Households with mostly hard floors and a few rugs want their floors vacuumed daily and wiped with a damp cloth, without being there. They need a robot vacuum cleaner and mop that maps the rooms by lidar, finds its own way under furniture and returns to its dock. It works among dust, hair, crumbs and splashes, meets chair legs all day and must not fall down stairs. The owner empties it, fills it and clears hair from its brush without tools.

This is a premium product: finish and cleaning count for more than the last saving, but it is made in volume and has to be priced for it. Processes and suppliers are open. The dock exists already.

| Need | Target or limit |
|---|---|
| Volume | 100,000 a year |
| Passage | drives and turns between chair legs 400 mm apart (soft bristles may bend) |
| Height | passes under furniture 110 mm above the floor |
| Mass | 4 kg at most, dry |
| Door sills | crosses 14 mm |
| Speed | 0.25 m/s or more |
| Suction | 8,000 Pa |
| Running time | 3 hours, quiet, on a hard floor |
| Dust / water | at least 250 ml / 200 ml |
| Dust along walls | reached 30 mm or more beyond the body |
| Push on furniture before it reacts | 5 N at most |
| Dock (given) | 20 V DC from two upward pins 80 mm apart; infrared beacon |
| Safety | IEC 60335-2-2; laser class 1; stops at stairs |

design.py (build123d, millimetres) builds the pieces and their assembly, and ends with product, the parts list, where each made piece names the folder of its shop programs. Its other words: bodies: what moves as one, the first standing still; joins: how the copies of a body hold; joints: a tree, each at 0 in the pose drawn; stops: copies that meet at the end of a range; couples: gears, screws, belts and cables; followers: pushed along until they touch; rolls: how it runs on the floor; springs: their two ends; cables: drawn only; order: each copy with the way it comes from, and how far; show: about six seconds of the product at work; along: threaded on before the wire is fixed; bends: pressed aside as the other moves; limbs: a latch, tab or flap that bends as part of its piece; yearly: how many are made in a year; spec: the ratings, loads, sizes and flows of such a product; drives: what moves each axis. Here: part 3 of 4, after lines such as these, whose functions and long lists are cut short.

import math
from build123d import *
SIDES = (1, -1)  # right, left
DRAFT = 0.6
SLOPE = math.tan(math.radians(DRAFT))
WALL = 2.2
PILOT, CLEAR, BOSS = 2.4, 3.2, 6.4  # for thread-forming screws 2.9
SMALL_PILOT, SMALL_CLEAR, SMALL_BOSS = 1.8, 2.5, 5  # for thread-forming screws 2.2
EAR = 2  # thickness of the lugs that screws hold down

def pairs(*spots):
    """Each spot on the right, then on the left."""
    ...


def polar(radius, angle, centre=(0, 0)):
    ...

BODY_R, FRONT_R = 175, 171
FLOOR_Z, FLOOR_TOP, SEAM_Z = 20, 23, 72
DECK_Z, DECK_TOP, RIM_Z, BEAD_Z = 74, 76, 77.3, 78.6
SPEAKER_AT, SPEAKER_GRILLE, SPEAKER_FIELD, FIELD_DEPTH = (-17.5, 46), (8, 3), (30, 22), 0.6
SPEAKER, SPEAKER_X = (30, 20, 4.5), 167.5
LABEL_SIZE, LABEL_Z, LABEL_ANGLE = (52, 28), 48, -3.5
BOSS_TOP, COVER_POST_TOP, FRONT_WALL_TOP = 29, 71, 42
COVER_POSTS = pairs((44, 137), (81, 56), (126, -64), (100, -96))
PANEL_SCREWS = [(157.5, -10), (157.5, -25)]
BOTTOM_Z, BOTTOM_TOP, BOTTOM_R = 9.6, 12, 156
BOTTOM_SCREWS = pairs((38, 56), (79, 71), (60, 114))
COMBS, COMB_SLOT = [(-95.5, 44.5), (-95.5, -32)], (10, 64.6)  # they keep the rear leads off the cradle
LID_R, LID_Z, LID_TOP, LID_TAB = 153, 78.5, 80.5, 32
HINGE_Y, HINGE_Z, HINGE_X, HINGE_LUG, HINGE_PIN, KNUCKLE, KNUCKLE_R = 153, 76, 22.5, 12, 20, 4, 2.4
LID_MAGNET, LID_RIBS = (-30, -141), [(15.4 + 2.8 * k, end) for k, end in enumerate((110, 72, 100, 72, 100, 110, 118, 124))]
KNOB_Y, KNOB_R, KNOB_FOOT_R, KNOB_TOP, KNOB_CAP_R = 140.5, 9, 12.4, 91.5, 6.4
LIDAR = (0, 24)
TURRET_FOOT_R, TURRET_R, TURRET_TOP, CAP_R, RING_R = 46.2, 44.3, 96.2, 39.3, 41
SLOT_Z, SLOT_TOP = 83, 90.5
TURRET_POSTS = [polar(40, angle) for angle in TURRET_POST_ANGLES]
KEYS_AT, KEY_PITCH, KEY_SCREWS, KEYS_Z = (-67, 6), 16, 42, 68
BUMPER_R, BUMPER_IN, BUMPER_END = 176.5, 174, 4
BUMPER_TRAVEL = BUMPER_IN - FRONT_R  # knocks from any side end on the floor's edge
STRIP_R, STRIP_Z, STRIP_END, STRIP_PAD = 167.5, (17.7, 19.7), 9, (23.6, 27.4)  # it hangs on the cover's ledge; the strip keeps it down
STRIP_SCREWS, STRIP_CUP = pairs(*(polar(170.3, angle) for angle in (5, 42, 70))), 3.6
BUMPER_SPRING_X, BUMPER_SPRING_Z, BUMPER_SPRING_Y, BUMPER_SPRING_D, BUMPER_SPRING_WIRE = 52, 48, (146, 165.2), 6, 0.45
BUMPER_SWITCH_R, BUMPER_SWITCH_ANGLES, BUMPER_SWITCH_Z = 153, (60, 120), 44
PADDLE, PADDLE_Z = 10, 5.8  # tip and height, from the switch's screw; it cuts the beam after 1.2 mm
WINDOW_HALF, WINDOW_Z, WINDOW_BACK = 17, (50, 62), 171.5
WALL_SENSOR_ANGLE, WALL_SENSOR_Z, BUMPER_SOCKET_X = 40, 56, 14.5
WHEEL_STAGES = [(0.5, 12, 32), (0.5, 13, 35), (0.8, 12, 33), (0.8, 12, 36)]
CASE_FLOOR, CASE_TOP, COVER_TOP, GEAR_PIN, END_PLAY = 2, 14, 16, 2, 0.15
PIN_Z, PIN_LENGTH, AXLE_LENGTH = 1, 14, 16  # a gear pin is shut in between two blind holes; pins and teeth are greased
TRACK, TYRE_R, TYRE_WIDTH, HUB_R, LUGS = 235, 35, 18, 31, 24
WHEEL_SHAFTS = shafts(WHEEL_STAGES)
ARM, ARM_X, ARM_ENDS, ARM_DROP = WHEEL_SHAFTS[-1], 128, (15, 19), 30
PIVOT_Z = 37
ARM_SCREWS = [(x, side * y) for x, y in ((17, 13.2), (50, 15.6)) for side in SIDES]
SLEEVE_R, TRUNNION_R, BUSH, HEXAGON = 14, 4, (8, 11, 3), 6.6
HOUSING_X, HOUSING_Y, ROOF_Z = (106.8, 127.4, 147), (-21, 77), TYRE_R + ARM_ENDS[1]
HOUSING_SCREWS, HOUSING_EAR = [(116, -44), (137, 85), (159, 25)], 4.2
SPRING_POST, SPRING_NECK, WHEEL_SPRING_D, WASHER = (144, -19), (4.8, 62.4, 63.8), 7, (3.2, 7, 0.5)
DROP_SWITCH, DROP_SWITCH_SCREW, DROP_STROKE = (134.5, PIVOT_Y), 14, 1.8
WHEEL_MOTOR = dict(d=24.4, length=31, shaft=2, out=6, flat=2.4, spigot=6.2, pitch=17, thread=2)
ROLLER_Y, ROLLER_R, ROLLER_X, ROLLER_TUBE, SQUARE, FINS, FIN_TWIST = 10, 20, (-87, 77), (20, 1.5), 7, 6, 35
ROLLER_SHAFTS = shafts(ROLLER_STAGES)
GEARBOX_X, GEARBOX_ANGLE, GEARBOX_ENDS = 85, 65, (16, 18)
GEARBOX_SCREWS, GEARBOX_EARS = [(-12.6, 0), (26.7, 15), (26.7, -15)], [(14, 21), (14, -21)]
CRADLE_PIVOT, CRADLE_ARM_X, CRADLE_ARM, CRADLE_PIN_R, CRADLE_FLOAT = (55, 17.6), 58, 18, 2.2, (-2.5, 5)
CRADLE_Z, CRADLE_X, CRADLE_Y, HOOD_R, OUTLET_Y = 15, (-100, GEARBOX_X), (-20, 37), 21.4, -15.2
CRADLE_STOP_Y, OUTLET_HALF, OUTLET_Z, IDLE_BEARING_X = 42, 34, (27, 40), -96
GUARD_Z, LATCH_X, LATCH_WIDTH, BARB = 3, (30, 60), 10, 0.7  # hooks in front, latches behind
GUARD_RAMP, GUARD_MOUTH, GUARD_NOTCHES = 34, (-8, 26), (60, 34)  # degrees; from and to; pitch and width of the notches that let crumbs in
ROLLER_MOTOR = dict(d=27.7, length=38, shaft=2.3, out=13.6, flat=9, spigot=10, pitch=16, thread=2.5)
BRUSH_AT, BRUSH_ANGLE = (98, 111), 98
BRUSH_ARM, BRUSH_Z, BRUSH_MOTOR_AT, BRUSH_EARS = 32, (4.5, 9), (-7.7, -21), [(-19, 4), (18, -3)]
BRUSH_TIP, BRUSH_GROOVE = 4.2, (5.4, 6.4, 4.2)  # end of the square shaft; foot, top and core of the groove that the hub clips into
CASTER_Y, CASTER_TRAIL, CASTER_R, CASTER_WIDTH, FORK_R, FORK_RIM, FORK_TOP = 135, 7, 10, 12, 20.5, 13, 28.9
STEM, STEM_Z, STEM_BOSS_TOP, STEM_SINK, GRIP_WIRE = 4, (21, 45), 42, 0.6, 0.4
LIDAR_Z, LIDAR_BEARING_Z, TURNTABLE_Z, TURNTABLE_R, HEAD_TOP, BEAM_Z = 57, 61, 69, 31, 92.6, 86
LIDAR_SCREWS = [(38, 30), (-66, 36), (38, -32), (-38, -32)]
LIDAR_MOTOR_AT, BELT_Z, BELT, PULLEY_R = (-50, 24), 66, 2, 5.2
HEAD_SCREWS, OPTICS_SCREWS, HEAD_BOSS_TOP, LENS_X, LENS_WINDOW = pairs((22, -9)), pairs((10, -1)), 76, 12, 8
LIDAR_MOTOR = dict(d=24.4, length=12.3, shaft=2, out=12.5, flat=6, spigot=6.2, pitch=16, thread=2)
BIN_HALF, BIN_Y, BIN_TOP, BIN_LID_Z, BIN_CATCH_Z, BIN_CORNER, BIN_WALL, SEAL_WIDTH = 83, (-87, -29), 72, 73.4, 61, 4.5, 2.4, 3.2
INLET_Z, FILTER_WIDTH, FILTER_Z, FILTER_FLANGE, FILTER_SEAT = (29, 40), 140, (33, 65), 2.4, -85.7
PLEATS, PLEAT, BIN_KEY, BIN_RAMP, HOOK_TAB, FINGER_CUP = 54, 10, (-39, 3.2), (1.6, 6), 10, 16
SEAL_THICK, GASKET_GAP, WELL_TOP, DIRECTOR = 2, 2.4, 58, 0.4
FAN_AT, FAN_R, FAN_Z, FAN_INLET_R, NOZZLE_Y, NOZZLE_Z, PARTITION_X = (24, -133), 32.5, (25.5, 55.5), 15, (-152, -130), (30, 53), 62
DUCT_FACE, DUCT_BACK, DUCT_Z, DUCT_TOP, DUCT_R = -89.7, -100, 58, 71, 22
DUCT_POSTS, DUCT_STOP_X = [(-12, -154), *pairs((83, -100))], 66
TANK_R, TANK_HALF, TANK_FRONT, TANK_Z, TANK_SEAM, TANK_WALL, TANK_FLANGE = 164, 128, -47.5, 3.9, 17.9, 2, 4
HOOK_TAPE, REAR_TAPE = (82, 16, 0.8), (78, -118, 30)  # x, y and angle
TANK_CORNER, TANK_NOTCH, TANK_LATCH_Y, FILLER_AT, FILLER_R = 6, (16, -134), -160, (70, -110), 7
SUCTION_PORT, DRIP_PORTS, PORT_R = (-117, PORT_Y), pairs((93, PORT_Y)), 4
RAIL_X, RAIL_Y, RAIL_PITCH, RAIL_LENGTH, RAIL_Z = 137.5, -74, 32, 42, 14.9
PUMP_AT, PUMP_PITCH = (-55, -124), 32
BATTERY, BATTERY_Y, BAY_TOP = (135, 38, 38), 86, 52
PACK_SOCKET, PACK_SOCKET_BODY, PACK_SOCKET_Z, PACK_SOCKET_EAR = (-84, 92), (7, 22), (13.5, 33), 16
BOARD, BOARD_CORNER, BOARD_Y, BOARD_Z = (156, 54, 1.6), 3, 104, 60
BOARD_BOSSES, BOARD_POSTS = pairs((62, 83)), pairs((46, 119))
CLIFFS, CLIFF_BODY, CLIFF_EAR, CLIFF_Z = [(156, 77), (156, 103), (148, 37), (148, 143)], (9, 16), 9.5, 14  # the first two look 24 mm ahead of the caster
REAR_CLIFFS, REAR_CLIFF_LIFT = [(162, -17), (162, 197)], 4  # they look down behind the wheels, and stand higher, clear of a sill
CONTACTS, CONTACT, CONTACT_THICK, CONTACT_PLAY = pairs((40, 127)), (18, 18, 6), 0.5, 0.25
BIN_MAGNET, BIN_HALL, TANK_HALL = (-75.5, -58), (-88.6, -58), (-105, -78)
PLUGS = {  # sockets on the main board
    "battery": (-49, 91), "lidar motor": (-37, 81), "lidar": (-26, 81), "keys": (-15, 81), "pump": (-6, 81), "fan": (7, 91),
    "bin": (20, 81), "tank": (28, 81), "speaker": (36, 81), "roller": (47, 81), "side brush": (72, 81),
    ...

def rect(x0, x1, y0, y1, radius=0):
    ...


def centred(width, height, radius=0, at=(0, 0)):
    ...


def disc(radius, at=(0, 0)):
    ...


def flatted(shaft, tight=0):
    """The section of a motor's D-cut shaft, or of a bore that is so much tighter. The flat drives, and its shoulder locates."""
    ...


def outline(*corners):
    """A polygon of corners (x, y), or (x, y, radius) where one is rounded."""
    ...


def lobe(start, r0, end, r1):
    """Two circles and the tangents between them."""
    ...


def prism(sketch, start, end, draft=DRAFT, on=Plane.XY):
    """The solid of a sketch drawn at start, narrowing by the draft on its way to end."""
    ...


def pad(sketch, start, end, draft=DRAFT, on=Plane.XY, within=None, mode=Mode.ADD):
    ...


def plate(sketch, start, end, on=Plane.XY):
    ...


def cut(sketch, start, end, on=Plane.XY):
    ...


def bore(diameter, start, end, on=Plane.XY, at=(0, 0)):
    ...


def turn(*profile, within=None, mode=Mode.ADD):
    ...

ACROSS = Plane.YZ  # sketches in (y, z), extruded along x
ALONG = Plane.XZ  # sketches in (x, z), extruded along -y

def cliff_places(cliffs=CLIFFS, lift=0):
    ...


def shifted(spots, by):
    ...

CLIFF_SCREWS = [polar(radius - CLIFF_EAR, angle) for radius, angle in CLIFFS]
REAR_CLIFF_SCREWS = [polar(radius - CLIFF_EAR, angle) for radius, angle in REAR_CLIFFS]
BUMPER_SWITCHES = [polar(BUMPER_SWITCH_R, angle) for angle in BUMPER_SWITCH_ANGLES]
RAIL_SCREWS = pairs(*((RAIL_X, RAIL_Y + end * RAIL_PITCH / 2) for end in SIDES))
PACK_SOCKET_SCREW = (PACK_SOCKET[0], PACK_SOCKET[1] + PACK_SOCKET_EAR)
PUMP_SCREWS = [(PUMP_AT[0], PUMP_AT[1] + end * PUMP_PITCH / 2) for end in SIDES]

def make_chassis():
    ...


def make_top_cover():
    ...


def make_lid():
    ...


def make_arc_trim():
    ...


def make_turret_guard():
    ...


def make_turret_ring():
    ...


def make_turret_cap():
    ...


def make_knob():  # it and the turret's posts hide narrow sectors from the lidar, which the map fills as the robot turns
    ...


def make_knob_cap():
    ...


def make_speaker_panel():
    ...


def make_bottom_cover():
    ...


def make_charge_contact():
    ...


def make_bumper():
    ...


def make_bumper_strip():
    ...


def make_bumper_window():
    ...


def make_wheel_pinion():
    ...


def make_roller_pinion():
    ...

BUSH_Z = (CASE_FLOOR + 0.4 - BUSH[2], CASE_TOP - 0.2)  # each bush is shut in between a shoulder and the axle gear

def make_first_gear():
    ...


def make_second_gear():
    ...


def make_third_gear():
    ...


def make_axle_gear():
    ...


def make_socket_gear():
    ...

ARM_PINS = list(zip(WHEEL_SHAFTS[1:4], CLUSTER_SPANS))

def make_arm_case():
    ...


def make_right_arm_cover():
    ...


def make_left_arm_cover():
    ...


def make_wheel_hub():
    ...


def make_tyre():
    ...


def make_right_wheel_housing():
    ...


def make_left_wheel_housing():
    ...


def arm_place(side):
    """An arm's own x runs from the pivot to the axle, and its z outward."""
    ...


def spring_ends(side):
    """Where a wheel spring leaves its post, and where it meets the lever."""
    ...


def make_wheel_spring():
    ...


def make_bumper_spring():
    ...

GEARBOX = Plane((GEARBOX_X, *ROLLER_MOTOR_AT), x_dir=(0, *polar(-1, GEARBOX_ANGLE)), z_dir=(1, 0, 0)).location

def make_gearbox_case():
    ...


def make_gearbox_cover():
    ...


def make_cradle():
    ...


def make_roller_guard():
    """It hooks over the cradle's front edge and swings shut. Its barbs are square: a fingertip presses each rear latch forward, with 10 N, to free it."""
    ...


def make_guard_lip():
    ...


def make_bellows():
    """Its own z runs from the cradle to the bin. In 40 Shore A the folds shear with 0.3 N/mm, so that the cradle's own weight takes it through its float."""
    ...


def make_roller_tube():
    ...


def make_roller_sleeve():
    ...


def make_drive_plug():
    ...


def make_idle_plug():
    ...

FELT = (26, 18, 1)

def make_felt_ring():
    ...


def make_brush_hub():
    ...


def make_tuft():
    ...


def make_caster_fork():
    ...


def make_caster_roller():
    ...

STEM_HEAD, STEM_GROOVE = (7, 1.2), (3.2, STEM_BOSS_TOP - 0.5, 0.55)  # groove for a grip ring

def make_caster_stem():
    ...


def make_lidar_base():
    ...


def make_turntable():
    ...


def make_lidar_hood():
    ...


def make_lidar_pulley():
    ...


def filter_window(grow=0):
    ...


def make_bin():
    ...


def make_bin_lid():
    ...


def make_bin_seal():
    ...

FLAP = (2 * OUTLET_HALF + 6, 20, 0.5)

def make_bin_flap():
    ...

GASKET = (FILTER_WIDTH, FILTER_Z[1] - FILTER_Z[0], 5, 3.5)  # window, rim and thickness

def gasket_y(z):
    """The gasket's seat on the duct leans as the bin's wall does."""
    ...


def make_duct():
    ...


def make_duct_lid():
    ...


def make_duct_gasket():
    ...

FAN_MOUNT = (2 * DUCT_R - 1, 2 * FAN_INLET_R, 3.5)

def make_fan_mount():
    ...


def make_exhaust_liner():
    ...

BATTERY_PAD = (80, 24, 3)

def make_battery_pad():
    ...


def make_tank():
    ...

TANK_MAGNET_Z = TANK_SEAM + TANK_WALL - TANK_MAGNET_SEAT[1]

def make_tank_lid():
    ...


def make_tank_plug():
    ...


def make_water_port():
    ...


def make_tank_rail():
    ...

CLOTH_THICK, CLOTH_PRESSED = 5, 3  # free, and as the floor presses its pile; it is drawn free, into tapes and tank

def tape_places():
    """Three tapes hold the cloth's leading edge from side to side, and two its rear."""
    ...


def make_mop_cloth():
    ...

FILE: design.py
# ---------------------------------------------------------------- main board
def make_main_board():
    with BuildPart() as part:
        plate(centred(*BOARD[:2], BOARD_CORNER), 0, BOARD[2])
        with Locations(*shifted(BOARD_BOSSES + BOARD_POSTS, (0, -BOARD_Y))):
            bore(CLEAR, 0, BOARD[2])
    return part.part


# ---------------------------------------------------------------- bought parts
def pan_screw(d, length, head, height, point):
    with BuildPart() as part:
        turn((0, -length), (d / 2 - point[0], -length), (d / 2, point[1] - length), (d / 2, 0), (head / 2, 0), (head / 2, height * 0.55), (head * 0.32, height),
             (0, height))
        cut(centred(head * 0.5, d * 0.2) + centred(d * 0.2, head * 0.5), height * 0.4, height)
    return part.part


def tapping_screw(d, length):
    return pan_screw(d, length, 1.9 * d, 0.83 * d, (0.4 * d, 0.8 * d))


def machine_screw(d, length):
    return pan_screw(d, length, 2 * d, 0.82 * d, (0.12 * d, 0.12 * d))


def dowel(d, length):
    with BuildPart() as part:
        plate(disc(d / 2), 0, length)
        chamfer(part.edges().filter_by(GeomType.CIRCLE), 0.2)
    return part.part


def knurled_pin(d, length, start, end):
    """A pin whose grooves or knurl stand out of it from start to end."""
    with BuildPart() as part:
        add(dowel(d, length))
        plate(disc(d / 2 + 0.045), start, end)
    return part.part


def ring(inside, outside, width):
    with BuildPart() as part:
        plate(disc(outside / 2) - disc(inside / 2), 0, width)
    return part.part


def bearing(inside, outside, width):
    """Inner and outer ring."""
    return ring(inside, inside + 0.32 * (outside - inside), width), ring(inside + 0.36 * (outside - inside), outside, width)


def make_grip_ring():
    """It opens into the countersink on top of the boss, which closes it into the stem's groove again when the caster is pulled out for cleaning."""
    with BuildPart() as part:
        add(Solid.revolve(Plane.XZ * disc(GRIP_WIRE / 2, (STEM / 2 + 0.08, 0)).face(), 300, Axis.Z))
    return part.part


def motor(d, length, shaft, out, flat, spigot, pitch, thread, encoder=False):
    """Case and rotor of a brushed motor; the front face is at z = 0."""
    with BuildPart() as case:
        turn((0, -length), (d / 2, -length, 0.8), (d / 2, 0, 0.8), (spigot / 2, 0), (spigot / 2, 1.5), (0, 1.5))
        plate(disc(d / 2 - 1.2) if encoder else disc(3.5), -length - 2, -length)
        bore(shaft + 0.06, -length - 2, 1.5)
        bore(d - 7.4, 2 - length, -4.5)
        with Locations(*((0, side * pitch / 2) for side in SIDES)):
            bore(thread, -3.5, 0)
    with BuildPart() as rotor:
        plate(disc(shaft / 2), -length - 2.5, flat)
        plate(flatted(shaft), flat, out)
        plate(disc(d / 2 - 4), -0.78 * length, -5)
        if encoder:
            plate(disc(7), -length - 5, -length - 2.5)
    return case.part, rotor.part


def motor_threads(pitch, thread, **_):
    return [{"male": False, "d": thread, "pitch": {2: 0.4, 2.5: 0.45}[thread], "from": [0, side * pitch / 2, 0],
             "to": [0, side * pitch / 2, -3.5]} for side in SIDES]


def brush_gearmotor():
    with BuildPart() as case:
        plate(lobe((0, 0), 13, BRUSH_MOTOR_AT, 16.5), FLOOR_TOP, 33)
        plate(disc(16, BRUSH_MOTOR_AT), 33, 52)
        plate(disc(6), BOTTOM_Z, FLOOR_TOP)
        for ear in BRUSH_EARS:
            plate(lobe((0, 0), 6, ear, 3.6), BOSS_TOP, BOSS_TOP + EAR)
            bore(CLEAR, BOSS_TOP, BOSS_TOP + EAR, at=ear)
        bore(7.3, BOTTOM_Z, 30)
    with BuildPart() as output:
        plate(disc(3.6), BRUSH_Z[1], 29.9)
        plate(centred(5, 5), BRUSH_TIP + 0.8, BRUSH_Z[1])
        pad(centred(5, 5), BRUSH_TIP + 0.8, BRUSH_TIP, 20)
        foot, top, core = BRUSH_GROOVE
        cut(centred(6, 6) - centred(core, core), foot, top)
    return case.part, output.part


def blower():
    low, high = FAN_Z
    y0, y1 = (y - FAN_AT[1] for y in NOZZLE_Y)
    flange = PARTITION_X - FAN_AT[0]
    with BuildPart() as case:
        turn((0, low), (FAN_R, low, 2), (FAN_R, high, 2), (0, high))
        plate(rect(y0, y1, *NOZZLE_Z), 0, flange + 3, ACROSS)
        plate(rect(y0 - 2.5, y1 + 2.5, NOZZLE_Z[0] - 2, SEAM_Z - 0.5), flange - 1.8, flange - 0.1, ACROSS)
        cut(disc(FAN_R - 2) - disc(13), NOZZLE_Z[0] + 1.5, high - 2)
        bore(2 * FAN_INLET_R, 42, high)
        cut(rect(y0 + 1.5, y1 - 1.5, NOZZLE_Z[0] + 1.5, NOZZLE_Z[1] - 1.5), 16, flange + 3, ACROSS)
        bore(3.06, low + 2, 42)
    with BuildPart() as impeller:
        plate(disc(25), 42.5, 44)
        plate(disc(1.5), low + 2.1, 47)
        with PolarLocations(0, 9):
            plate(outline((11, 0), (23.5, -7), (23.8, -6), (11.4, 1)), 44, high - 3)
    return case.part, impeller.part


def drop_switch():
    """Drawn released. Its origin lies on the housing's roof."""
    reach = ROOF_Z + WALL - PIVOT_Z - ARM_ENDS[0] - 0.2
    with BuildPart() as case:
        plate(rect(-3, 3, -10, 8), 0, 9)
        plate(lobe((0, -8), 3, (0, -DROP_SWITCH_SCREW), 2.8), 5, 6.6)
        bore(SMALL_CLEAR, 5, 6.6, at=(0, -DROP_SWITCH_SCREW))
        bore(2.6, 0, 2)
        bore(4.2, 2, 3 + DROP_STROKE)
    with BuildPart() as plunger:
        turn((0, -reach), (1.2, -reach, 1), (1.2, 2), (2, 2), (2, 3), (0, 3))
    return case.part, plunger.part


def make_bumper_switch():
    """Its own y points outward, and its slot lies level."""
    with BuildPart() as part:
        plate(rect(-5, 5, -4, PADDLE + 1, 1), 0, EAR)
        plate(rect(-3, 3, 4, PADDLE + 1, 1), EAR, 10)
        cut(rect(-5, 5, PADDLE - BUMPER_TRAVEL - 1, PADDLE + 2), PADDLE_Z - 1.8, PADDLE_Z + 1.8)
        bore(CLEAR, 0, EAR)
    return part.part


def make_cliff_sensor():
    with BuildPart() as part:
        plate(centred(*CLIFF_BODY, 1), CLIFF_Z, BOSS_TOP + EAR)
        plate(lobe((0, 0), 4, (-CLIFF_EAR, 0), 3.4), BOSS_TOP, BOSS_TOP + EAR)
        bore(CLEAR, BOSS_TOP, BOSS_TOP + EAR, at=(-CLIFF_EAR, 0))
        with Locations((0, 4), (0, -4)):
            bore(5, CLIFF_Z, CLIFF_Z + 1.5)
    return part.part


def make_pack_socket():
    with BuildPart() as part:
        plate(centred(*PACK_SOCKET_BODY, 1), *PACK_SOCKET_Z)
        plate(lobe((0, 0), 3.2, (0, PACK_SOCKET_EAR), 3.4), BOSS_TOP, BOSS_TOP + EAR)
        bore(CLEAR, BOSS_TOP, BOSS_TOP + EAR, at=(0, PACK_SOCKET_EAR))
    return part.part


def make_wall_sensor():
    with BuildPart() as part:
        pad(centred(20, 11, 1.5, (0, WALL_SENSOR_Z)), BUMPER_IN - 8, BUMPER_R, 0, ACROSS, within=prism(disc(BUMPER_IN), 40, 70, 0))
    return part.part


def make_beacon_receiver():
    with BuildPart() as part:
        turn((0, DECK_Z - 0.5), (KNOB_R - 1.63, DECK_Z - 0.5), (KNOB_R - 1.63, DECK_TOP), (3, DECK_TOP), (3, 82), (1, 83), (6, 88), (0, 88))
    return part.part


def make_key_board():
    with BuildPart() as part:
        plate(centred(KEY_SCREWS + 8, 16, 2), KEYS_Z - 1.6, KEYS_Z)
        with Locations(*pairs((KEY_PITCH / 2, 0))):
            turn((0, KEYS_Z), (5, KEYS_Z), (5, DECK_TOP + 1, 0.8), (0, DECK_TOP + 1))
        with Locations(*pairs((KEY_SCREWS / 2, 0))):
            bore(SMALL_CLEAR, KEYS_Z - 1.6, KEYS_Z)
    return part.part


def make_optics():
    with BuildPart() as part:
        plate(rect(-19, 19, 4, 20, 2), TURNTABLE_Z + 2, BEAM_Z + 4.2)
        for x, y in OPTICS_SCREWS:
            plate(lobe((x, y), 3, (x, 6), 3.2), HEAD_BOSS_TOP, HEAD_BOSS_TOP + 1.6)
            bore(SMALL_CLEAR, HEAD_BOSS_TOP, HEAD_BOSS_TOP + 1.6, at=(x, y))
        for side in SIDES:
            plate(disc(3.4, (side * LENS_X, BEAM_Z)), -20, -25.5, ALONG)
    return part.part


def make_speed_gate():
    with BuildPart() as part:
        plate(rect(TURNTABLE_R - 5.5, TURNTABLE_R + 3.5, -2.5, 2.5), 0, 3.5)
        cut(rect(TURNTABLE_R - 2.6, TURNTABLE_R + 0.5, -3, 3), 1, 3.5)
    return part.part


def make_belt():
    path = lobe((0, 0), TURNTABLE_R + BELT / 2, LIDAR_MOTOR_AT, PULLEY_R + BELT / 2).wire()
    with BuildPart() as part:
        sweep(Plane(path @ 0, z_dir=path % 0) * disc(BELT / 2), path)
    return part.part


FILTER_RIM = 0.9


def make_filter():
    """305 cm2 of paper. A bead on its frame seals in the bin's wall, and a tab in front of the pleats pulls it out."""
    step = (FILTER_WIDTH - 4) / PLEATS
    crests = [(2 - FILTER_WIDTH / 2 + k * step / 2, 1.5 + PLEAT * (k % 2)) for k in range(2 * PLEATS + 1)]
    with BuildPart() as part:
        plate(filter_window(-0.15) - filter_window(-2), 0, -PLEAT - 3.5, ALONG)
        plate(filter_window(0.15) - filter_window(-2), -FILTER_RIM - 0.3, -FILTER_RIM - 0.9, ALONG)
        plate(filter_window(FILTER_FLANGE) - filter_window(-2), 0, -FILTER_RIM, ALONG)
        plate(rect(-7, 7, FILTER_Z[1] - 14, FILTER_Z[1], 2), 0, -FILTER_RIM, ALONG)
        plate(outline(*crests, *((x, y + 2) for x, y in crests[::-1])), FILTER_Z[0] + 1, FILTER_Z[1] - 1)
    return part.part


def make_pump():
    with BuildPart() as part:
        plate(disc(10, (0, 36)), -26, 6, ACROSS)
        plate(centred(23, 23, 3, (0, 36)), 6, 22, ACROSS)
        plate(centred(10, PUMP_PITCH + 8, 3), BOSS_TOP, BOSS_TOP + EAR)
        with Locations(*((0, end * PUMP_PITCH / 2) for end in SIDES)):
            bore(CLEAR, BOSS_TOP, BOSS_TOP + EAR)
        for y in (-7, 0, 7):
            plate(disc(1.25, (y, 36)), 22, 28, ACROSS)
    return part.part


def make_label():
    lean = 0.5 / (SEAM_Z - FLOOR_Z - 2)
    low, high = LABEL_Z - LABEL_SIZE[1], LABEL_Z + LABEL_SIZE[1]
    wall = lambda z: BODY_R - (z - FLOOR_Z - 2) * lean
    with BuildPart() as part:
        turn((wall(low), low), (wall(low) + 0.2, low), (wall(high) + 0.2, high), (wall(high), high),
             within=prism(centred(*LABEL_SIZE, 2, (0, LABEL_Z)), 160, 180, 0, ALONG))
    return part.part


def block(width, depth, height, radius=0.5):
    with BuildPart() as part:
        plate(centred(width, depth, radius), 0, height)
    return part.part


# ---------------------------------------------------------------- places
OVER = Rot(180, 0, 0)
ON_LIDAR, ON_CASTER, ON_BRUSH = Pos(*LIDAR), Pos(0, CASTER_Y), Pos(*BRUSH_AT)
ON_LIDAR_MOTOR = ON_LIDAR * Pos(*LIDAR_MOTOR_AT, LIDAR_Z)
ARMS = [arm_place(side) for side in SIDES]
AXLES = [arm * Pos(ARM, 0) for arm in ARMS]
WHEELS = [axle * Pos(0, 0, TRACK / 2 - ARM_X) for axle in AXLES]
DROP_SWITCHES = [Pos(*spot, ROOF_Z + WALL) for spot in pairs(DROP_SWITCH)]
NAMES = ("right", "left")


def on_roller(x):
    return GEARBOX * Pos(ROLLER_SHAFTS[-1], 0, x - GEARBOX_X)


def on_wall(x, y, z, lean=1):
    """On a wall that leans forward (1) or back (-1) by its draft; the piece's own z points to the rear."""
    return Pos(x, y, z) * Rot(90 - lean * DRAFT, 0, 0)


FLAP_Z, FLAP_ROOT = sum(INLET_Z) / 2 + 2, FLAP[1] / 2 - 5
ON_FLAP = on_wall(0, BIN_Y[1] - BIN_WALL - (BIN_TOP - FLAP_Z) * SLOPE, FLAP_Z)


def forward(at):
    return Pos(*at) * Rot(-90, 0, 0)


def down(spots, z, on=Pos()):
    return [on * Pos(x, y, z) for x, y in spots]


def up(spots, z, on=Pos()):
    return [place * OVER for place in down(spots, z, on)]


def by_side(job, places):
    return {f"{name} {job}": places(k) for k, name in enumerate(NAMES)}


def motor_holes(sizes):
    return [(0, side * sizes["pitch"] / 2) for side in SIDES]

# The places of each kind of screw, by what they hold
SCREWS = {
    "Screw": {
        "top cover": down(COVER_POSTS, COVER_POST_TOP + EAR),
        "bottom cover": up(BOTTOM_SCREWS, FLOOR_Z - EAR),
        "housings": up(pairs(*HOUSING_SCREWS), FLOOR_Z),
        "springs": down(pairs(SPRING_POST), SPRING_NECK[2] + WASHER[2]),
        "panel": down(PANEL_SCREWS, BOSS_TOP + EAR + 0.07),
        "rails": up(RAIL_SCREWS, FLOOR_Z - 2.6),
        "floor": down(PUMP_SCREWS + CLIFF_SCREWS + [PACK_SOCKET_SCREW] + shifted(BRUSH_EARS, BRUSH_AT), BOSS_TOP + EAR) + down(BUMPER_SWITCHES,
            BUMPER_SWITCH_Z + EAR) + down(REAR_CLIFF_SCREWS, BOSS_TOP + REAR_CLIFF_LIFT + EAR),
        "board": down(BOARD_BOSSES + BOARD_POSTS, BOARD_Z + BOARD[2]),
        "duct": down(DUCT_POSTS, DUCT_TOP),
        "lidar": up(LIDAR_SCREWS, LIDAR_Z, ON_LIDAR),
        **by_side("wheel", lambda k: up([(0, 0)], -4, WHEELS[k])),
    },
    "Small screw": {
        **by_side("arm", lambda k: down(ARM_SCREWS, COVER_TOP, ARMS[k])),
        "gearbox": down(GEARBOX_SCREWS, COVER_TOP, GEARBOX),
        "gearbox ears": down(GEARBOX_EARS, EAR, GEARBOX),
        "turret": up(TURRET_POSTS, SLOT_Z - 2, ON_LIDAR),
        "keys": up(shifted(pairs((KEY_SCREWS / 2, 0)), KEYS_AT), KEYS_Z - 1.6),
        "strip": up(STRIP_SCREWS, STRIP_PAD[0] - 1.66),
        "drop switches": [place * Pos(0, -DROP_SWITCH_SCREW, 6.6) for place in DROP_SWITCHES],
        "optics": down(OPTICS_SCREWS, HEAD_BOSS_TOP + 1.6, ON_LIDAR),
        "hood": down(HEAD_SCREWS, HEAD_BOSS_TOP + 1.6, ON_LIDAR),
    },
    "Motor screw": {
        **by_side("motor", lambda k: down(motor_holes(WHEEL_MOTOR), CASE_FLOOR, ARMS[k])),
        "lidar motor": down(motor_holes(LIDAR_MOTOR), 2, ON_LIDAR_MOTOR),
    },
    "Roller motor screw": {"roller motor": down(motor_holes(ROLLER_MOTOR), CASE_FLOOR, GEARBOX)},
}


def screw_places(kind):
    return [place for places in SCREWS[kind].values() for place in places]


def screws(*jobs):
    """The names of the screws that do those jobs."""
    return [f"{kind}-{k + 1}" for kind, groups in SCREWS.items() for k, job in enumerate(job for job, places in groups.items() for _ in places) if job in jobs]


def copies(name, *numbers):
    return [f"{name}-{number}" for number in numbers]


if __name__ == "__main__":
    screw, small_screw, motor_screw, roller_motor_screw = tapping_screw(2.9, 9.5), tapping_screw(2.2, 6.5), machine_screw(2, 4), machine_screw(2.5, 5)
    gear_pin, magnet, bush, washer = dowel(GEAR_PIN, PIN_LENGTH), dowel(8, 1), ring(*BUSH), ring(*WASHER)
    hinge_pin, caster_axle = dowel(GEAR_PIN, HINGE_PIN), knurled_pin(GEAR_PIN, AXLE_LENGTH, AXLE_LENGTH - 1.6, AXLE_LENGTH - 0.2)
    arm_case, wheel_pinion, first_gear, second_gear, third_gear = make_arm_case(), make_wheel_pinion(), make_first_gear(), make_second_gear(), make_third_gear()
    axle_gear, wheel_hub, tyre, wheel_spring, bumper_spring = make_axle_gear(), make_wheel_hub(), make_tyre(), make_wheel_spring(), make_bumper_spring()
    charge_contact, felt_ring, fan_mount, water_port, tank_rail, tuft = make_charge_contact(), make_felt_ring(), make_fan_mount(), make_water_port(), make_tank_rail(), make_tuft()
    cliff_sensor, bumper_switch, homing_receiver, hall_sensor, hook_tape = make_cliff_sensor(), make_bumper_switch(), block(7, 5, 7), block(6, 10,
        3), block(*HOOK_TAPE, 2)
    wheel_motor, wheel_rotor = motor(**WHEEL_MOTOR, encoder=True)
    roller_motor, roller_rotor = motor(**ROLLER_MOTOR)
    lidar_motor, lidar_rotor = motor(**LIDAR_MOTOR)
    brush_motor, brush_shaft = brush_gearmotor()
    fan, impeller = blower()
    switch, plunger = drop_switch()
    lidar_inner, lidar_outer = bearing(25, 37, 7)
    drive_inner, drive_outer = bearing(15, 24, 5)
    idle_inner, idle_outer = bearing(6, 13, 5)
    outlet_z, filter_z = sum(OUTLET_Z) / 2, sum(FILTER_Z) / 2

    assembly = Compound(children=[
        Pos() * make_chassis(),  # Chassis-1
        Pos() * make_top_cover(),  # Top cover-1
        Pos() * make_bottom_cover(),  # Bottom cover-1
        Pos() * make_speaker_panel(),  # Speaker panel-1
        ACROSS.location * Pos(*SPEAKER_AT, SPEAKER_X - SPEAKER[2]) * block(*SPEAKER, 2),  # Speaker-1
        Rot(0, 0, LABEL_ANGLE) * make_label(),  # Label-1
        Pos() * make_lid(),  # Lid-1
        Pos(0, 0, LID_TOP) * make_arc_trim(),  # Arc trim-1
        *[Pos(side * HINGE_X - HINGE_PIN / 2, HINGE_Y, HINGE_Z) * Rot(0, 90, 0) * hinge_pin for side in SIDES],  # Hinge pin
        *[Pos(*spot, z) * magnet for spot, z in ((LID_MAGNET, DECK_TOP), (LID_MAGNET, LID_Z - 1), (TANK_HALL, TANK_MAGNET_Z))],  # Magnet
        Pos(*BIN_MAGNET, FLOOR_TOP + 2) * dowel(8, 3),  # Bin magnet-1
        Pos(0, KNOB_Y) * make_knob(),  # Knob-1
        Pos(0, KNOB_Y, KNOB_TOP - 1) * make_knob_cap(),  # Knob cap-1
        Pos(0, KNOB_Y) * make_beacon_receiver(),  # Beacon receiver-1
        Pos(*KEYS_AT) * make_key_board(),  # Key board-1
        ON_LIDAR * make_turret_guard(),  # Turret guard-1
        ON_LIDAR * Pos(0, 0, TURRET_TOP - 0.8) * make_turret_ring(),  # Turret ring-1
        ON_LIDAR * Pos(0, 0, TURRET_TOP) * make_turret_cap(),  # Turret cap-1

        Pos() * make_bumper(),  # Bumper-1
        Pos() * make_bumper_strip(),  # Bumper strip-1
        Pos() * make_bumper_window(),  # Bumper window-1
        *[Pos(side * 6, WINDOW_BACK - 2.5, WINDOW_Z[0] + 2.5) * homing_receiver for side in SIDES],  # Homing receiver
        Pos(BUMPER_SOCKET_X, WINDOW_BACK - 2.5, WINDOW_Z[0] + 1) * block(4, 5, 10),  # Bumper socket-1
        Rot(0, 0, WALL_SENSOR_ANGLE) * make_wall_sensor(),  # Wall sensor-1
        *[forward((side * BUMPER_SPRING_X, BUMPER_SPRING_Y[0], BUMPER_SPRING_Z)) * bumper_spring for side in SIDES],  # Bumper spring
        *[Rot(0, 0, angle - 90) * Pos(0, BUMPER_SWITCH_R, BUMPER_SWITCH_Z) * bumper_switch for angle in BUMPER_SWITCH_ANGLES],  # Bumper switch

        Pos() * make_right_wheel_housing(),  # Right wheel housing-1
        Pos() * make_left_wheel_housing(),  # Left wheel housing-1
        *[arm * arm_case for arm in ARMS],  # Arm case
        ARMS[0] * make_right_arm_cover(),  # Right arm cover-1
        ARMS[1] * make_left_arm_cover(),  # Left arm cover-1
        *[arm * wheel_motor for arm in ARMS],  # Wheel motor
        *[arm * wheel_rotor for arm in ARMS],  # Wheel motor rotor
        *[arm * wheel_pinion for arm in ARMS],  # Wheel pinion
        *[arm * Pos(WHEEL_SHAFTS[1], 0) * first_gear for arm in ARMS],  # First gear
        *[arm * Pos(WHEEL_SHAFTS[2], 0) * second_gear for arm in ARMS],  # Second gear
        *[place * third_gear for place in [*(arm * Pos(WHEEL_SHAFTS[3], 0) for arm in ARMS), GEARBOX * Pos(ROLLER_SHAFTS[1], 0)]],  # Third gear
        *[place * Pos(0, 0, PIN_Z) * gear_pin for place in [*(arm * Pos(x, 0) for arm in ARMS for x, _ in ARM_PINS), GEARBOX * Pos(ROLLER_SHAFTS[1], 0)]],  # Gear pin
        *[axle * axle_gear for axle in AXLES],  # Axle gear
        *[axle * Pos(0, 0, z) * bush for axle in AXLES for z in BUSH_Z],  # Bush
        *[wheel * wheel_hub for wheel in WHEELS],  # Wheel hub
        *[wheel * tyre for wheel in WHEELS],  # Tyre
        *[forward(spring_ends(side)[0]) * wheel_spring for side in SIDES],  # Wheel spring
        *[place * washer for place in down(pairs(SPRING_POST), SPRING_NECK[2])],  # Washer
        *[place * switch for place in DROP_SWITCHES],  # Drop switch
        *[place * plunger for place in DROP_SWITCHES],  # Drop switch plunger

        ON_CASTER * make_caster_fork(),  # Caster fork-1
        ON_CASTER * make_caster_stem(),  # Caster stem-1
        ON_CASTER * Pos(0, 0, STEM_GROOVE[1] + STEM_GROOVE[2] / 2) * make_grip_ring(),  # Grip ring-1
        ON_CASTER * Pos(0, -CASTER_TRAIL, CASTER_R) * Rot(0, 90, 0) * make_caster_roller(),  # Caster roller-1
        ON_CASTER * Pos(-AXLE_LENGTH / 2, -CASTER_TRAIL, CASTER_R) * Rot(0, 90, 0) * caster_axle,  # Caster axle-1

        Pos() * make_cradle(),  # Cradle-1
        Pos() * make_roller_guard(),  # Roller guard-1
        Pos(sum(ROLLER_X) / 2, GUARD_MOUTH[0] - 0.5, GUARD_Z) * make_guard_lip(),  # Guard lip-1
        on_wall(0, OUTLET_Y + (outlet_z - CRADLE_PIVOT[1]) * SLOPE, outlet_z) * make_bellows(),  # Bellows-1
        GEARBOX * make_gearbox_case(),  # Gearbox case-1
        GEARBOX * make_gearbox_cover(),  # Gearbox cover-1
        GEARBOX * roller_motor,  # Roller motor-1
        GEARBOX * roller_rotor,  # Roller motor rotor-1
        GEARBOX * make_roller_pinion(),  # Roller pinion-1
        on_roller(GEARBOX_X) * make_socket_gear(),  # Socket gear-1
        on_roller(GEARBOX_X - 3.5) * drive_inner,  # Drive bearing inner ring-1
        on_roller(GEARBOX_X - 3.5) * drive_outer,  # Drive bearing outer ring-1
        on_roller(IDLE_BEARING_X) * idle_inner,  # Idle bearing inner ring-1
        on_roller(IDLE_BEARING_X) * idle_outer,  # Idle bearing outer ring-1
        on_roller(sum(ROLLER_X) / 2) * make_roller_tube(),  # Roller tube-1
        on_roller(sum(ROLLER_X) / 2) * make_roller_sleeve(),  # Roller sleeve-1
        on_roller(ROLLER_X[1]) * make_drive_plug(),  # Drive plug-1
        on_roller(ROLLER_X[0]) * OVER * make_idle_plug(),  # Idle plug-1
        *[on_roller(x) * felt_ring for x in (ROLLER_X[1] + 2, ROLLER_X[0] - 2 - FELT[2])],  # Felt ring

        ON_BRUSH * brush_motor,  # Brush gearmotor-1
        ON_BRUSH * Rot(0, 0, BRUSH_ANGLE) * brush_shaft,  # Brush gearmotor shaft-1
        ON_BRUSH * Rot(0, 0, BRUSH_ANGLE) * make_brush_hub(),  # Brush hub-1
        *[ON_BRUSH * Rot(0, 0, BRUSH_ANGLE + 120 * k) * tuft for k in range(3)],  # Tuft

        ON_LIDAR * make_lidar_base(),  # Lidar base-1
        ON_LIDAR * Pos(0, 0, LIDAR_BEARING_Z) * lidar_inner,  # Lidar bearing inner ring-1
        ON_LIDAR * Pos(0, 0, LIDAR_BEARING_Z) * lidar_outer,  # Lidar bearing outer ring-1
        ON_LIDAR * make_turntable(),  # Turntable-1
        ON_LIDAR * make_lidar_hood(),  # Lidar hood-1
        ON_LIDAR * make_optics(),  # Range finder-1
        ON_LIDAR * Pos(0, 0, LIDAR_Z + 2) * ring(6, 20, 5),  # Fixed coil-1
        ON_LIDAR * Pos(0, 0, TURNTABLE_Z - 4.5) * ring(6, 20, 4.5),  # Turning coil-1
        ON_LIDAR * Pos(0, 0, LIDAR_Z + 2) * Rot(0, 0, 90) * make_speed_gate(),  # Speed gate-1
        ON_LIDAR_MOTOR * lidar_motor,  # Lidar motor-1
        ON_LIDAR_MOTOR * lidar_rotor,  # Lidar motor rotor-1
        ON_LIDAR * Pos(*LIDAR_MOTOR_AT, BELT_Z) * make_lidar_pulley(),  # Lidar pulley-1
        ON_LIDAR * Pos(0, 0, BELT_Z) * make_belt(),  # Lidar belt-1

        Pos() * make_bin(),  # Bin-1
        Pos() * make_bin_lid(),  # Bin lid-1
        Pos(0, 0, BIN_LID_Z - SEAL_THICK) * make_bin_seal(),  # Bin seal-1
        ON_FLAP * make_bin_flap(),  # Bin flap-1
        Pos(0, FILTER_SEAT - FILTER_RIM) * make_filter(),  # Filter-1
        Pos() * make_duct(),  # Duct-1
        Pos() * make_duct_lid(),  # Duct lid-1
        on_wall(0, gasket_y(filter_z), filter_z, -1) * Pos(0, 0, -GASKET[3]) * make_duct_gasket(),  # Duct gasket-1
        Pos(*FAN_AT) * fan,  # Fan-1
        Pos(*FAN_AT) * impeller,  # Fan impeller-1
        *[Pos(*FAN_AT, z) * fan_mount for z in (FLOOR_TOP, DUCT_Z - FAN_MOUNT[2])],  # Fan mount
        Pos(0, 0, FLOOR_TOP) * make_exhaust_liner(),  # Exhaust liner-1

        Pos() * make_tank(),  # Tank-1
        Pos() * make_tank_lid(),  # Tank lid-1
        Pos(*FILLER_AT, TANK_SEAM + TANK_WALL - 1.6) * make_tank_plug(),  # Tank plug-1
        *[Pos(side * RAIL_X, RAIL_Y) * Rot(0, 0, 90 - 90 * side) * tank_rail for side in SIDES],  # Tank rail
        *[place * hook_tape for place in tape_places()],  # Hook tape
        Pos(0, 0, TANK_Z - HOOK_TAPE[2] - CLOTH_PRESSED) * make_mop_cloth(),  # Mop cloth-1
        *[Pos(*spot) * water_port for spot in (SUCTION_PORT, *DRIP_PORTS)],  # Water port
        Pos(*PUMP_AT) * make_pump(),  # Pump-1

        Pos(0, BOARD_Y, BOARD_Z) * make_main_board(),  # Main board-1
        Pos(0, BATTERY_Y, BOTTOM_TOP) * block(*BATTERY, 3),  # Battery-1
        Pos(0, BATTERY_Y, BAY_TOP - BATTERY_PAD[2]) * make_battery_pad(),  # Battery pad-1
        Pos(*PACK_SOCKET) * make_pack_socket(),  # Pack socket-1
        *[place * charge_contact for place in down(CONTACTS, BOTTOM_Z - CONTACT_THICK)],  # Charge contact
        *[place * cliff_sensor for place in cliff_places() + cliff_places(REAR_CLIFFS, REAR_CLIFF_LIFT)],  # Cliff sensor
        *[place * hall_sensor for place in down((BIN_HALL, TANK_HALL), FLOOR_TOP)],  # Hall sensor

        *[place * screw for place in screw_places("Screw")],  # Screw
        *[place * small_screw for place in screw_places("Small screw")],  # Small screw
        *[place * motor_screw for place in screw_places("Motor screw")],  # Motor screw
        *[place * roller_motor_screw for place in screw_places("Roller motor screw")],  # Roller motor screw
    ])


# ---------------------------------------------------------------- product
GLOSS, SATIN, INNER, WHITE, COPPER = "#101010 plastic", "#262626 plastic", "#2e2e30 plastic", "#f0eee6 plastic", "#e0a060 paint"
ABOVE, BELOW, RIGHT, LEFT, AHEAD, BEHIND = [0, 0, 1], [0, 0, -1], [1, 0, 0], [-1, 0, 0], [0, 1, 0], [0, -1, 0]


def made(material, finish, *names, **more):
    return {name: {"folder": name.lower().replace(" ", "_"), "material": material, "finish": finish, **more} for name in names}


def bought(name, what, finish, material, grams, **more):
    return {name: {"bought": what, "finish": finish, "material": material, "grams": grams, **more}}


def unit(fixed, moving, what, grams, finish="zinc steel", material="steel", **more):
    return bought(fixed, what, finish, material, grams[0], **more) | bought(moving, what, finish, material, grams[1])


def standard(what, *names):
    return {name: {"bought": what} for name in names}


def hinge(name, on, at, axis, **more):
    return {"name": name, "type": "hinge", "on": on, "moves": name, "at": list(at), "axis": axis, **more}


def mesh(follows, drive, stage, pinion, wheel):
    return {"follows": follows, "drive": drive, "ratio": -stage[2] / stage[1], "between": [pinion, wheel]}


def put(names, way=None, travel=30, **more):
    return {"put": [names] if isinstance(names, str) else names, **({"from": way, "travel": travel} if way else {}), **more}


def group(name, *steps):
    return {"group": name, "steps": list(steps)}


def lead(d, colour, *points, aside=0, pin=0):
    """A cable through points; a point on a moving body is (body, point)."""
    stops = [point if isinstance(point[0], str) else ("chassis", point) for point in points]
    spots = [Vector(*spot) + Vector(1, 0.7, 0) * aside for _, spot in stops]
    if pin:
        x, y, z = points[0]
        spots[0] = Vector(x, y + pin, z) if abs(x) > BOARD[0] / 2 - 5 else Vector(x + pin, y, z)
    legs = [(b - a).normalized() for a, b in zip(spots, spots[1:])]
    ways = [(a + b).normalized() for a, b in zip(legs[:1] + legs, legs + legs[-1:])]
    return {"d": d, "finish": f"{colour} rubber", "through": [[body, list(spot), [round(v, 3) for v in way]] for (body, _), spot,
        way in zip(stops, spots, ways)]}


def wires(d, colour, *points, pins=(-1.1, 1.1)):
    """A lead and its black return, side by side. pins: how far along their socket they start."""
    return [lead(d, finish, *points, aside=side * 0.45 * d, pin=pin) for finish, side, pin in zip((colour, "black"), (-1, 1), pins)]


def from_plug(name, way):
    """Out of a socket of the main board, and over toward a way."""
    x, y = PLUGS[name]
    return (x, y, BOARD_Z + BOARD[2]), (x, y, 65), (*polar(6, way, (x, y)), 71)


def from_edge(name):
    """Out of a socket that opens toward the rear."""
    x, y = PLUGS[name]
    return (x, y, BOARD_Z + BOARD[2]), (x, y - 5, 66), (x, BOARD_Y - BOARD[1] / 2 - 2, 66)


def wheel_module(k):
    """Bodies, joins, joints, couples, drive and steps of one wheel module."""
    name, side, n = NAMES[k], SIDES[k], k + 1
    arm, wheel, rotor, gears = f"{name} arm", f"{name} wheel", f"{name} rotor", [f"{name} gear {stage}" for stage in (1, 2, 3)]
    case, cover, housing, pinion = f"Arm case-{n}", f"{name.title()} arm cover-1", f"{name.title()} wheel housing-1", f"Wheel pinion-{n}"
    first, second, third, axle, hub, tyre = (f"{piece}-{n}" for piece in ("First gear", "Second gear", "Third gear", "Axle gear", "Wheel hub", "Tyre"))
    motor, pins, bushes = [f"Wheel motor-{n}", f"Wheel motor rotor-{n}"], copies("Gear pin", *range(3 * k + 1, 3 * k + 4)), copies("Bush", 2 * k + 1, 2 * k + 2)
    shaft = lambda stage: (ARMS[k] * Pos(WHEEL_SHAFTS[stage], 0)).position
    outside, inside = [side, 0, 0], [-side, 0, 0]
    return {
        "bodies": {arm: [case, cover, motor[0], *pins, *bushes, *screws(arm, f"{name} motor")], rotor: [motor[1], pinion],
                   gears[0]: [first], gears[1]: [second], gears[2]: [third], wheel: [axle, hub, tyre, *screws(wheel)],
                   f"{name} drop switch": [f"Drop switch plunger-{n}"]},
        "joins": [[pinion, motor[1], "press"], *([pin, case, "press"] for pin in pins), [bushes[0], case, "press"], [bushes[1], cover, "press"],
                  [tyre, hub, "overmould"]],
        "joints": [hinge(arm, "chassis", shaft(0), RIGHT, range=[0, ARM_DROP], lifted=True), hinge(wheel, arm, shaft(4), LEFT),
                   hinge(rotor, arm, shaft(0), LEFT),
                   *(hinge(gear, arm, shaft(stage + 1), LEFT) for stage, gear in enumerate(gears)),
                   {"name": f"{name} drop switch", "type": "slide", "on": "chassis", "moves": f"{name} drop switch", "at": list(DROP_SWITCHES[k].position),
                    "axis": ABOVE, "range": [0, DROP_STROKE]}],
        "stops": [{"joint": arm, "at": 0, "between": [case, housing]}, {"joint": arm, "at": ARM_DROP, "between": [cover, housing]}],
        "couples": [mesh(gears[2], wheel, WHEEL_STAGES[3], third, axle), mesh(gears[1], gears[2], WHEEL_STAGES[2], second, third),
                    mesh(gears[0], gears[1], WHEEL_STAGES[1], first, second), mesh(rotor, gears[0], WHEEL_STAGES[0], pinion, first)],
        "followers": [{"joint": f"{name} drop switch", "between": [f"Drop switch plunger-{n}", case], "toward": -1}],
        "springs": [{"copy": f"Wheel spring-{n}", "from": ["chassis", spring_ends(side)[0]], "to": [arm, spring_ends(side)[1]]},
                    {"copy": f"Bumper spring-{n}", "from": ["chassis", [side * BUMPER_SPRING_X, BUMPER_SPRING_Y[0], BUMPER_SPRING_Z]],
                     "to": ["bumper", [side * BUMPER_SPRING_X, BUMPER_SPRING_Y[1], BUMPER_SPRING_Z]]}],
        # 3.9 mN m running and 18 mN m stalled, through 59:1 at 66 %
        "drives": [{"joint": wheel, "by": motor, "rated": 0.15, "peak": 0.7, "speed": 492}],
        "order": [group(f"{name} lid", put(cover), put(bushes[1], inside)),
                  group(f"{name} tyre", put(hub), put(tyre, outside)),
                  group(arm, put(case), put(bushes[0], outside), put(pins, outside), put(motor, inside), put(screws(f"{name} motor"), outside),
                        put(pinion, outside),
                        put(first, outside), put(axle, outside, 40), put(second, outside), put(third, outside), put(f"@{name} lid", outside),
                        put(screws(arm), outside),
                        put(f"@{name} tyre", inside), put(screws(wheel), inside)),
                  put(f"@{arm}", ABOVE, 90), put(housing, ABOVE, 70), put([f"Drop switch-{n}", f"Drop switch plunger-{n}"], ABOVE),
                  put(f"Wheel spring-{n}", ABOVE), put(f"Washer-{n}", ABOVE)],
        "cables": [*wires(1.4, "red", *from_plug(wheel, 90 - 110 * side), (side * 90, 84, 66), (side * 90, 72, 56), (side * 89, 67, 47),
                          (arm, (side * 95.6, 66, 44)), pins=(-5, -3)),
                   lead(1.8, "white", *from_plug(wheel, 90 - 100 * side), (side * 93, 87, 66), (side * 93, 72, 55), (side * 89.5, 70, 42),
                        (arm, (side * 95.2, 69.5, 37)), pin=2),  # encoder, four cores
                   *wires(1, "green", *from_plug(f"{name} drop", 90 - 100 * side), (side * 106, 98, 70), (side * 131, 81, 65),
                          (side * DROP_SWITCH[0], DROP_SWITCH[1] + 8, 62))],
    }


MODULES = [wheel_module(k) for k in range(2)]


def both(key):
    return [item for module in MODULES for item in module[key]]


def left_lane(k, plug):
    """The way that the rear leads share: on the bay's roof, where the deck's pillars keep them off the lidar, then through both combs."""
    x, y, z = COMBS[0][0] + 0.6 - 3.2 * (k % 2), 68.6 + 2.2 * k, COMB_SLOT[1] + 2 + 3 * (k // 2)
    start, roof = PLUGS[plug][0], BAY_TOP + WALL + 2
    down = from_edge(plug)[:2] if plug == "fan" else from_plug(plug, -120)
    return *down, (start - 7, y + 0.6, 65), (start - 16, y, roof + 1), (start - 26, y, roof), (-64, y, roof), (x + 10, y - 4, 61), (x, 54, z), (x, 40, z), (x, -40, z)


def service_loop(k, plug):
    """The slack of a lead to the top cover, which is plugged in with the cover 120 mm above its seat. It settles in the trough behind the battery."""
    x, y = -7 - 3.8 * k, 61.5 - 3 * k
    return *from_plug(plug, -70), (x - 1, 67, 68), (x, 61.5, 58), (x, 61, 46), (x + 4, y, 33), (12, y, 31), (21, y - 1, 39), (13, y - 2, 47)


def front_loop(side, plug):
    """The slack of the leads to knob and bumper, beside the caster."""
    return *from_plug(plug, 90), *((side * x, y, z) for x, y, z in ((8, 137, 62), (10, 138, 47), (17, 135, 36), (28, 134, 35), (33, 140, 43), (27, 147, 53)))


def dock_leads(k, colour):
    """From a contact, with slack for taking the bottom cover off, to the socket in the floor; and from there to the board."""
    (x, y), pole, z = CONTACTS[k], PACK_SOCKET[1] + 8 - 4 * k, 17 - 2 * k
    tab = (x, y - CONTACT[1] / 2 - 0.5, BOTTOM_Z + CONTACT[2] - 1.5)
    across = [] if k else [(36, 113.5, z - 1), (22, 110.5, z), (0, 109.3, z), (-30, 110.5, z + 0.5)]
    under = lead(1.4, colour, tab, *across, (-49, 114, z), (-57, 122, z), (-72, 123, z), (-94, 115, z), (-103, pole + 3, z), (-96, pole, z),
                 (PACK_SOCKET[0] - PACK_SOCKET_BODY[0] / 2, pole, z))
    return under, lead(1.4, colour, *from_plug("dock", 90), (-58, 135, 62), (-64, 129, 53), (-80, 112 - 3 * k, 48), (PACK_SOCKET[0], pole, 41),
                       (PACK_SOCKET[0], pole, PACK_SOCKET_Z[1]), pin=2 * k - 1)


TAPES = copies("Hook tape", *range(1, len(tape_places()) + 1))
ON_SOCKET = (BUMPER_SOCKET_X, WINDOW_BACK - 2.5, WINDOW_Z[0] + 11)


product = {
    "name": "Robot vacuum and mop with lidar",
    "yearly": 100000,
    "pieces": {
        **made("PC-ABS V0", "#3a3a3a plastic", "Chassis"),
        **made("ABS V0", INNER, "Bottom cover"),  # it shuts the pack's bay and carries the dock contacts
        **made("ABS", GLOSS, "Top cover"),
        **made("ABS", SATIN, "Lid", "Bumper", "Speaker panel"),
        **made("ABS", INNER, "Bumper strip", "Right wheel housing", "Left wheel housing", "Wheel hub", "Cradle", "Roller guard", "Roller tube",
               "Drive plug", "Idle plug", "Lidar base", "Turntable", "Lidar hood", "Duct", "Duct lid", "Tank", "Tank lid", "Tank rail"),
        **made("ABS", "clear", "Bin", "Bin lid"),
        **made("ABS", COPPER, "Turret ring", "Knob cap"),
        **made("PC", GLOSS, "Turret guard", "Knob", "Bumper window"),
        **made("aluminium 5052-H32", "#8e8e90 paint", "Turret cap"),
        **made("aluminium 5052-H32", COPPER, "Arc trim"),
        **made("PA6-GF30", "#55585c plastic", "Arm case", "Right arm cover", "Left arm cover", "Gearbox case", "Gearbox cover"),
        **made("acetal (POM)", WHITE, "Wheel pinion", "Second gear", "Axle gear", "Roller pinion", "Socket gear", "Lidar pulley"),
        **made("PA6", WHITE, "First gear", "Third gear", "Caster roller"),
        **made("acetal (POM)", INNER, "Caster fork"),
        **made("TPU", INNER, "Brush hub"),
        **made("TPE", "black rubber", "Tyre"),
        **made("TPE", "#14a8c0 rubber", "Roller sleeve"),
        **made("rubber EPDM", "grey rubber", "Guard lip", "Bin flap"),
        **made("silicone", "grey rubber", "Bellows", "Tank plug", "Water port"),
        **made("foam", "dark grey foam", "Bin seal", "Duct gasket", "Fan mount", "Exhaust liner", "Battery pad"),
        **made("felt", "grey felt", "Felt ring"),
        **made("fabric", "light grey fabric", "Mop cloth"),
        **made("stainless steel 304", "stainless steel", "Caster stem"),
        **made("spring steel", "zinc steel", "Wheel spring", "Bumper spring"),
        **made("brass C260", "nickel", "Charge contact"),
        **made("FR4", "green", "Main board"),
        **unit("Wheel motor", "Wheel motor rotor", "DC motor 370, 12 V 6 W, D-cut shaft, with magnetic encoder", (42, 14),
               threads=motor_threads(**WHEEL_MOTOR)),
        **unit("Roller motor", "Roller motor rotor", "DC motor 385, 14.4 V 18 W, D-cut shaft", (62, 24), threads=motor_threads(**ROLLER_MOTOR)),
        **unit("Lidar motor", "Lidar motor rotor", "DC motor 300, 5 V 0.5 W, D-cut shaft", (16, 6), threads=motor_threads(**LIDAR_MOTOR)),
        **unit("Brush gearmotor", "Brush gearmotor shaft", "geared DC motor 14.4 V 2 W, 45:1, grooved square shaft", (58, 3), "#c8c8c0 plastic", "PA6"),
        **unit("Fan", "Fan impeller", "brushless fan motor 14.4 V 60 W, 8000 Pa, with driver and speed output", (150, 30), INNER, "PBT-GF30"),
        **unit("Drop switch", "Drop switch plunger", "plunger microswitch 30 V 0.1 A", (2, 0.2), GLOSS, "PBT-GF30"),
        **unit("Fixed coil", "Turning coil", "rotary transformer 5 V 0.5 A with optical data link", (5, 5), "copper", "ferrite"),
        **bought("Range finder", "laser triangulation module, 785 nm class 1, line camera, 5 V 0.8 W", GLOSS, "PC", 26),
        **bought("Speed gate", "slotted optical switch 3.3 V", GLOSS, "PC", 0.4),
        **bought("Lidar belt", "round rubber belt 2 x 225 mm", "black rubber", "rubber NBR", 1),  # stretched by 8 %
        **bought("Battery", "lithium-ion pack 14.4 V 6400 mAh, 4S2P 18650, with protection, balancing and thermistor", "#2f62b8 plastic", "lithium-ion cells",
                 405),
        **bought("Pack socket", "panel connector, 5 poles 10 A, keyed, with the plugs of the pack and of the dock contacts", WHITE, "PA6", 6),
        **bought("Bumper socket", "wire-to-wire connector, 5 poles 1 A, keyed, with its plug", WHITE, "PA6", 0.4),
        **bought("Pump", "diaphragm water pump 5 V 2 W, two outlets", WHITE, "PP", 42),
        **bought("Filter", "pleated HEPA filter with nylon mesh, in a rubber frame with pull tab", "white paper", "TPE", 24),
        **bought("Speaker", "speaker 30 x 20, 8 ohm 1 W, self-adhesive", GLOSS, "ABS", 6),
        **bought("Key board", "key board with two keys, 3.3 V", "#70747a plastic", "FR4", 5),
        **bought("Cliff sensor", "infrared cliff sensor 3.3 V", GLOSS, "PC", 4),
        **bought("Bumper switch", "slotted optical switch with lug, 3.3 V", GLOSS, "PC", 1.2),
        **bought("Homing receiver", "infrared receiver 38 kHz, 3.3 V", GLOSS, "epoxy", 0.5),
        **bought("Beacon receiver", "all-round infrared receiver with cone mirror, 3.3 V", "chrome", "PC", 1.5),
        **bought("Wall sensor", "infrared distance sensor 3.3 V", GLOSS, "PC", 3),
        **bought("Hall sensor", "Hall switch module 3.3 V", "green plastic", "FR4", 0.5),
        **bought("Tuft", "tuft of nylon bristles", "#d8d8d8 plastic", "PA6", 0.4, flexible=True),
        **bought("Hook tape", "hook-and-loop tape 16 mm, hooks self-adhesive, loops sewn on", "black fabric", "fabric", 0.8),
        **bought("Label", "self-adhesive polyester label", "#b4b4b4 plastic", "PET", 0.4),
        **bought("Bush", "sintered bush 8x11x3", "bronze", "sintered bronze", 0.9),
        **bought("Caster axle", "axle pin 2x16, knurled at one end", "stainless steel", "stainless steel", 0.4),
        **bought("Grip ring", "grip ring, spring wire 0.4, for a 4 mm stem", "steel", "spring steel", 0.011, flexible=True),
        **standard("BEARING 6805", "Lidar bearing inner ring", "Lidar bearing outer ring"),
        **standard("BEARING 6802", "Drive bearing inner ring", "Drive bearing outer ring"),
        **standard("BEARING 686", "Idle bearing inner ring", "Idle bearing outer ring"),
        **standard("ISO2338 2x14", "Gear pin"),
        **standard("ISO2338 2x20", "Hinge pin"),
        **standard("MAGNET 8x1", "Magnet"),
        **standard("MAGNET 8x3", "Bin magnet"),
        **standard("ISO7089 M3", "Washer"),
        **standard("TAPPING 2.9x9.5", "Screw"),
        **standard("TAPPING 2.2x6.5", "Small screw"),
        # Motor screws come with a thread-locking patch. A hexagon drives each wheel, so its screw carries no torque.
        **standard("ISO7045 M2x4", "Motor screw"),
        **standard("ISO7045 M2.5x5", "Roller motor screw"),
    },

    "bodies": {
        "chassis": ["Chassis-1"],
        "lid": ["Lid-1", "Arc trim-1", "Magnet-2"],
        "bumper": ["Bumper-1", "Bumper strip-1", "Bumper window-1", "Homing receiver-1", "Homing receiver-2", "Wall sensor-1", "Bumper socket-1",
                   *screws("strip")],
        **MODULES[0]["bodies"], **MODULES[1]["bodies"],
        "caster": ["Caster fork-1", "Caster stem-1", "Grip ring-1", "Caster axle-1"],
        "caster roller": ["Caster roller-1"],
        "cradle": ["Cradle-1", "Roller guard-1", "Guard lip-1", "Bellows-1", "Gearbox case-1", "Gearbox cover-1", "Roller motor-1", "Gear pin-7",
                   "Drive bearing outer ring-1", "Idle bearing outer ring-1", *screws("gearbox", "gearbox ears", "roller motor")],
        "roller": ["Socket gear-1", "Drive bearing inner ring-1", "Idle bearing inner ring-1", "Roller tube-1", "Roller sleeve-1", "Drive plug-1",
                   "Idle plug-1", "Felt ring-1", "Felt ring-2"],
        "roller gear": ["Third gear-3"],
        "roller rotor": ["Roller motor rotor-1", "Roller pinion-1"],
        "side brush": ["Brush gearmotor shaft-1", "Brush hub-1", *copies("Tuft", 1, 2, 3)],
        "lidar": ["Turntable-1", "Lidar bearing outer ring-1", "Lidar hood-1", "Range finder-1", "Turning coil-1", *screws("optics", "hood")],
        "lidar rotor": ["Lidar motor rotor-1", "Lidar pulley-1"],
        "fan": ["Fan impeller-1"],
    },
    "joins": [
        *both("joins"),
        *([a, b, "glue"] for a, b in (
            ("Arc trim-1", "Lid-1"), ("Magnet-1", "Top cover-1"), ("Magnet-2", "Lid-1"), ("Bin magnet-1", "Bin-1"), ("Magnet-3", "Tank lid-1"),
            ("Label-1", "Chassis-1"),
            ("Turret cap-1", "Turret guard-1"), ("Turret ring-1", "Turret guard-1"), ("Knob-1", "Top cover-1"), ("Knob cap-1", "Knob-1"),
            ("Beacon receiver-1", "Knob-1"),
            ("Speaker-1", "Speaker panel-1"), ("Bumper window-1", "Bumper-1"), ("Homing receiver-1", "Bumper window-1"),
            ("Homing receiver-2", "Bumper window-1"), ("Bumper socket-1", "Bumper window-1"), ("Wall sensor-1", "Bumper-1"),
            ("Guard lip-1", "Roller guard-1"), ("Drive plug-1", "Roller tube-1"), ("Idle plug-1", "Roller tube-1"),
            ("Felt ring-1", "Drive plug-1"), ("Felt ring-2", "Idle plug-1"),
            ("Fixed coil-1", "Lidar base-1"), ("Turning coil-1", "Turntable-1"), ("Speed gate-1", "Lidar base-1"), ("Bin seal-1", "Bin lid-1"),
            ("Bin flap-1", "Bin-1"),
            ("Duct gasket-1", "Duct-1"), ("Fan mount-1", "Chassis-1"), ("Fan mount-2", "Duct-1"), ("Exhaust liner-1", "Chassis-1"),
            ("Battery pad-1", "Chassis-1"),
            *((tape, "Tank-1") for tape in TAPES), ("Hall sensor-1", "Chassis-1"), ("Hall sensor-2", "Chassis-1"),
            ("Charge contact-1", "Bottom cover-1"), ("Charge contact-2", "Bottom cover-1"), ("Drive bearing outer ring-1", "Gearbox case-1"),
            ("Idle bearing inner ring-1", "Idle plug-1"), ("Lidar bearing inner ring-1", "Lidar base-1"), ("Lidar bearing outer ring-1", "Turntable-1"),
            *((tuft, "Brush hub-1") for tuft in copies("Tuft", 1, 2, 3)))),
        *([a, b, "press"] for a, b in (
            ("Caster stem-1", "Caster fork-1"), ("Caster axle-1", "Caster fork-1"),
            ("Roller pinion-1", "Roller motor rotor-1"), ("Gear pin-7", "Gearbox case-1"), ("Drive bearing inner ring-1", "Socket gear-1"),
            ("Lidar pulley-1", "Lidar motor rotor-1"), ("Filter-1", "Bin-1"), ("Tank plug-1", "Tank lid-1"), ("Bellows-1", "Cradle-1"),
            *((port, "Chassis-1") for port in copies("Water port", 1, 2, 3)))),
        ["Roller sleeve-1", "Roller tube-1", "overmould"],
        *([pin, "Top cover-1", "snap"] for pin in copies("Hinge pin", 1, 2)),
        ["Brush hub-1", "Brush gearmotor shaft-1", "snap"],
        ["Roller guard-1", "Cradle-1", "snap"], ["Bin lid-1", "Bin-1", "snap"], ["Tank lid-1", "Chassis-1", "snap"],
        ["Tank lid-1", "Tank-1", "weld"], ["Duct lid-1", "Duct-1", "weld"],  # ultrasonic, on the ridges of tank and duct
        *(["Mop cloth-1", tape, "sew"] for tape in TAPES),  # each tape's looped half
        ["Bin-1", "Chassis-1", "rests"],
    ],
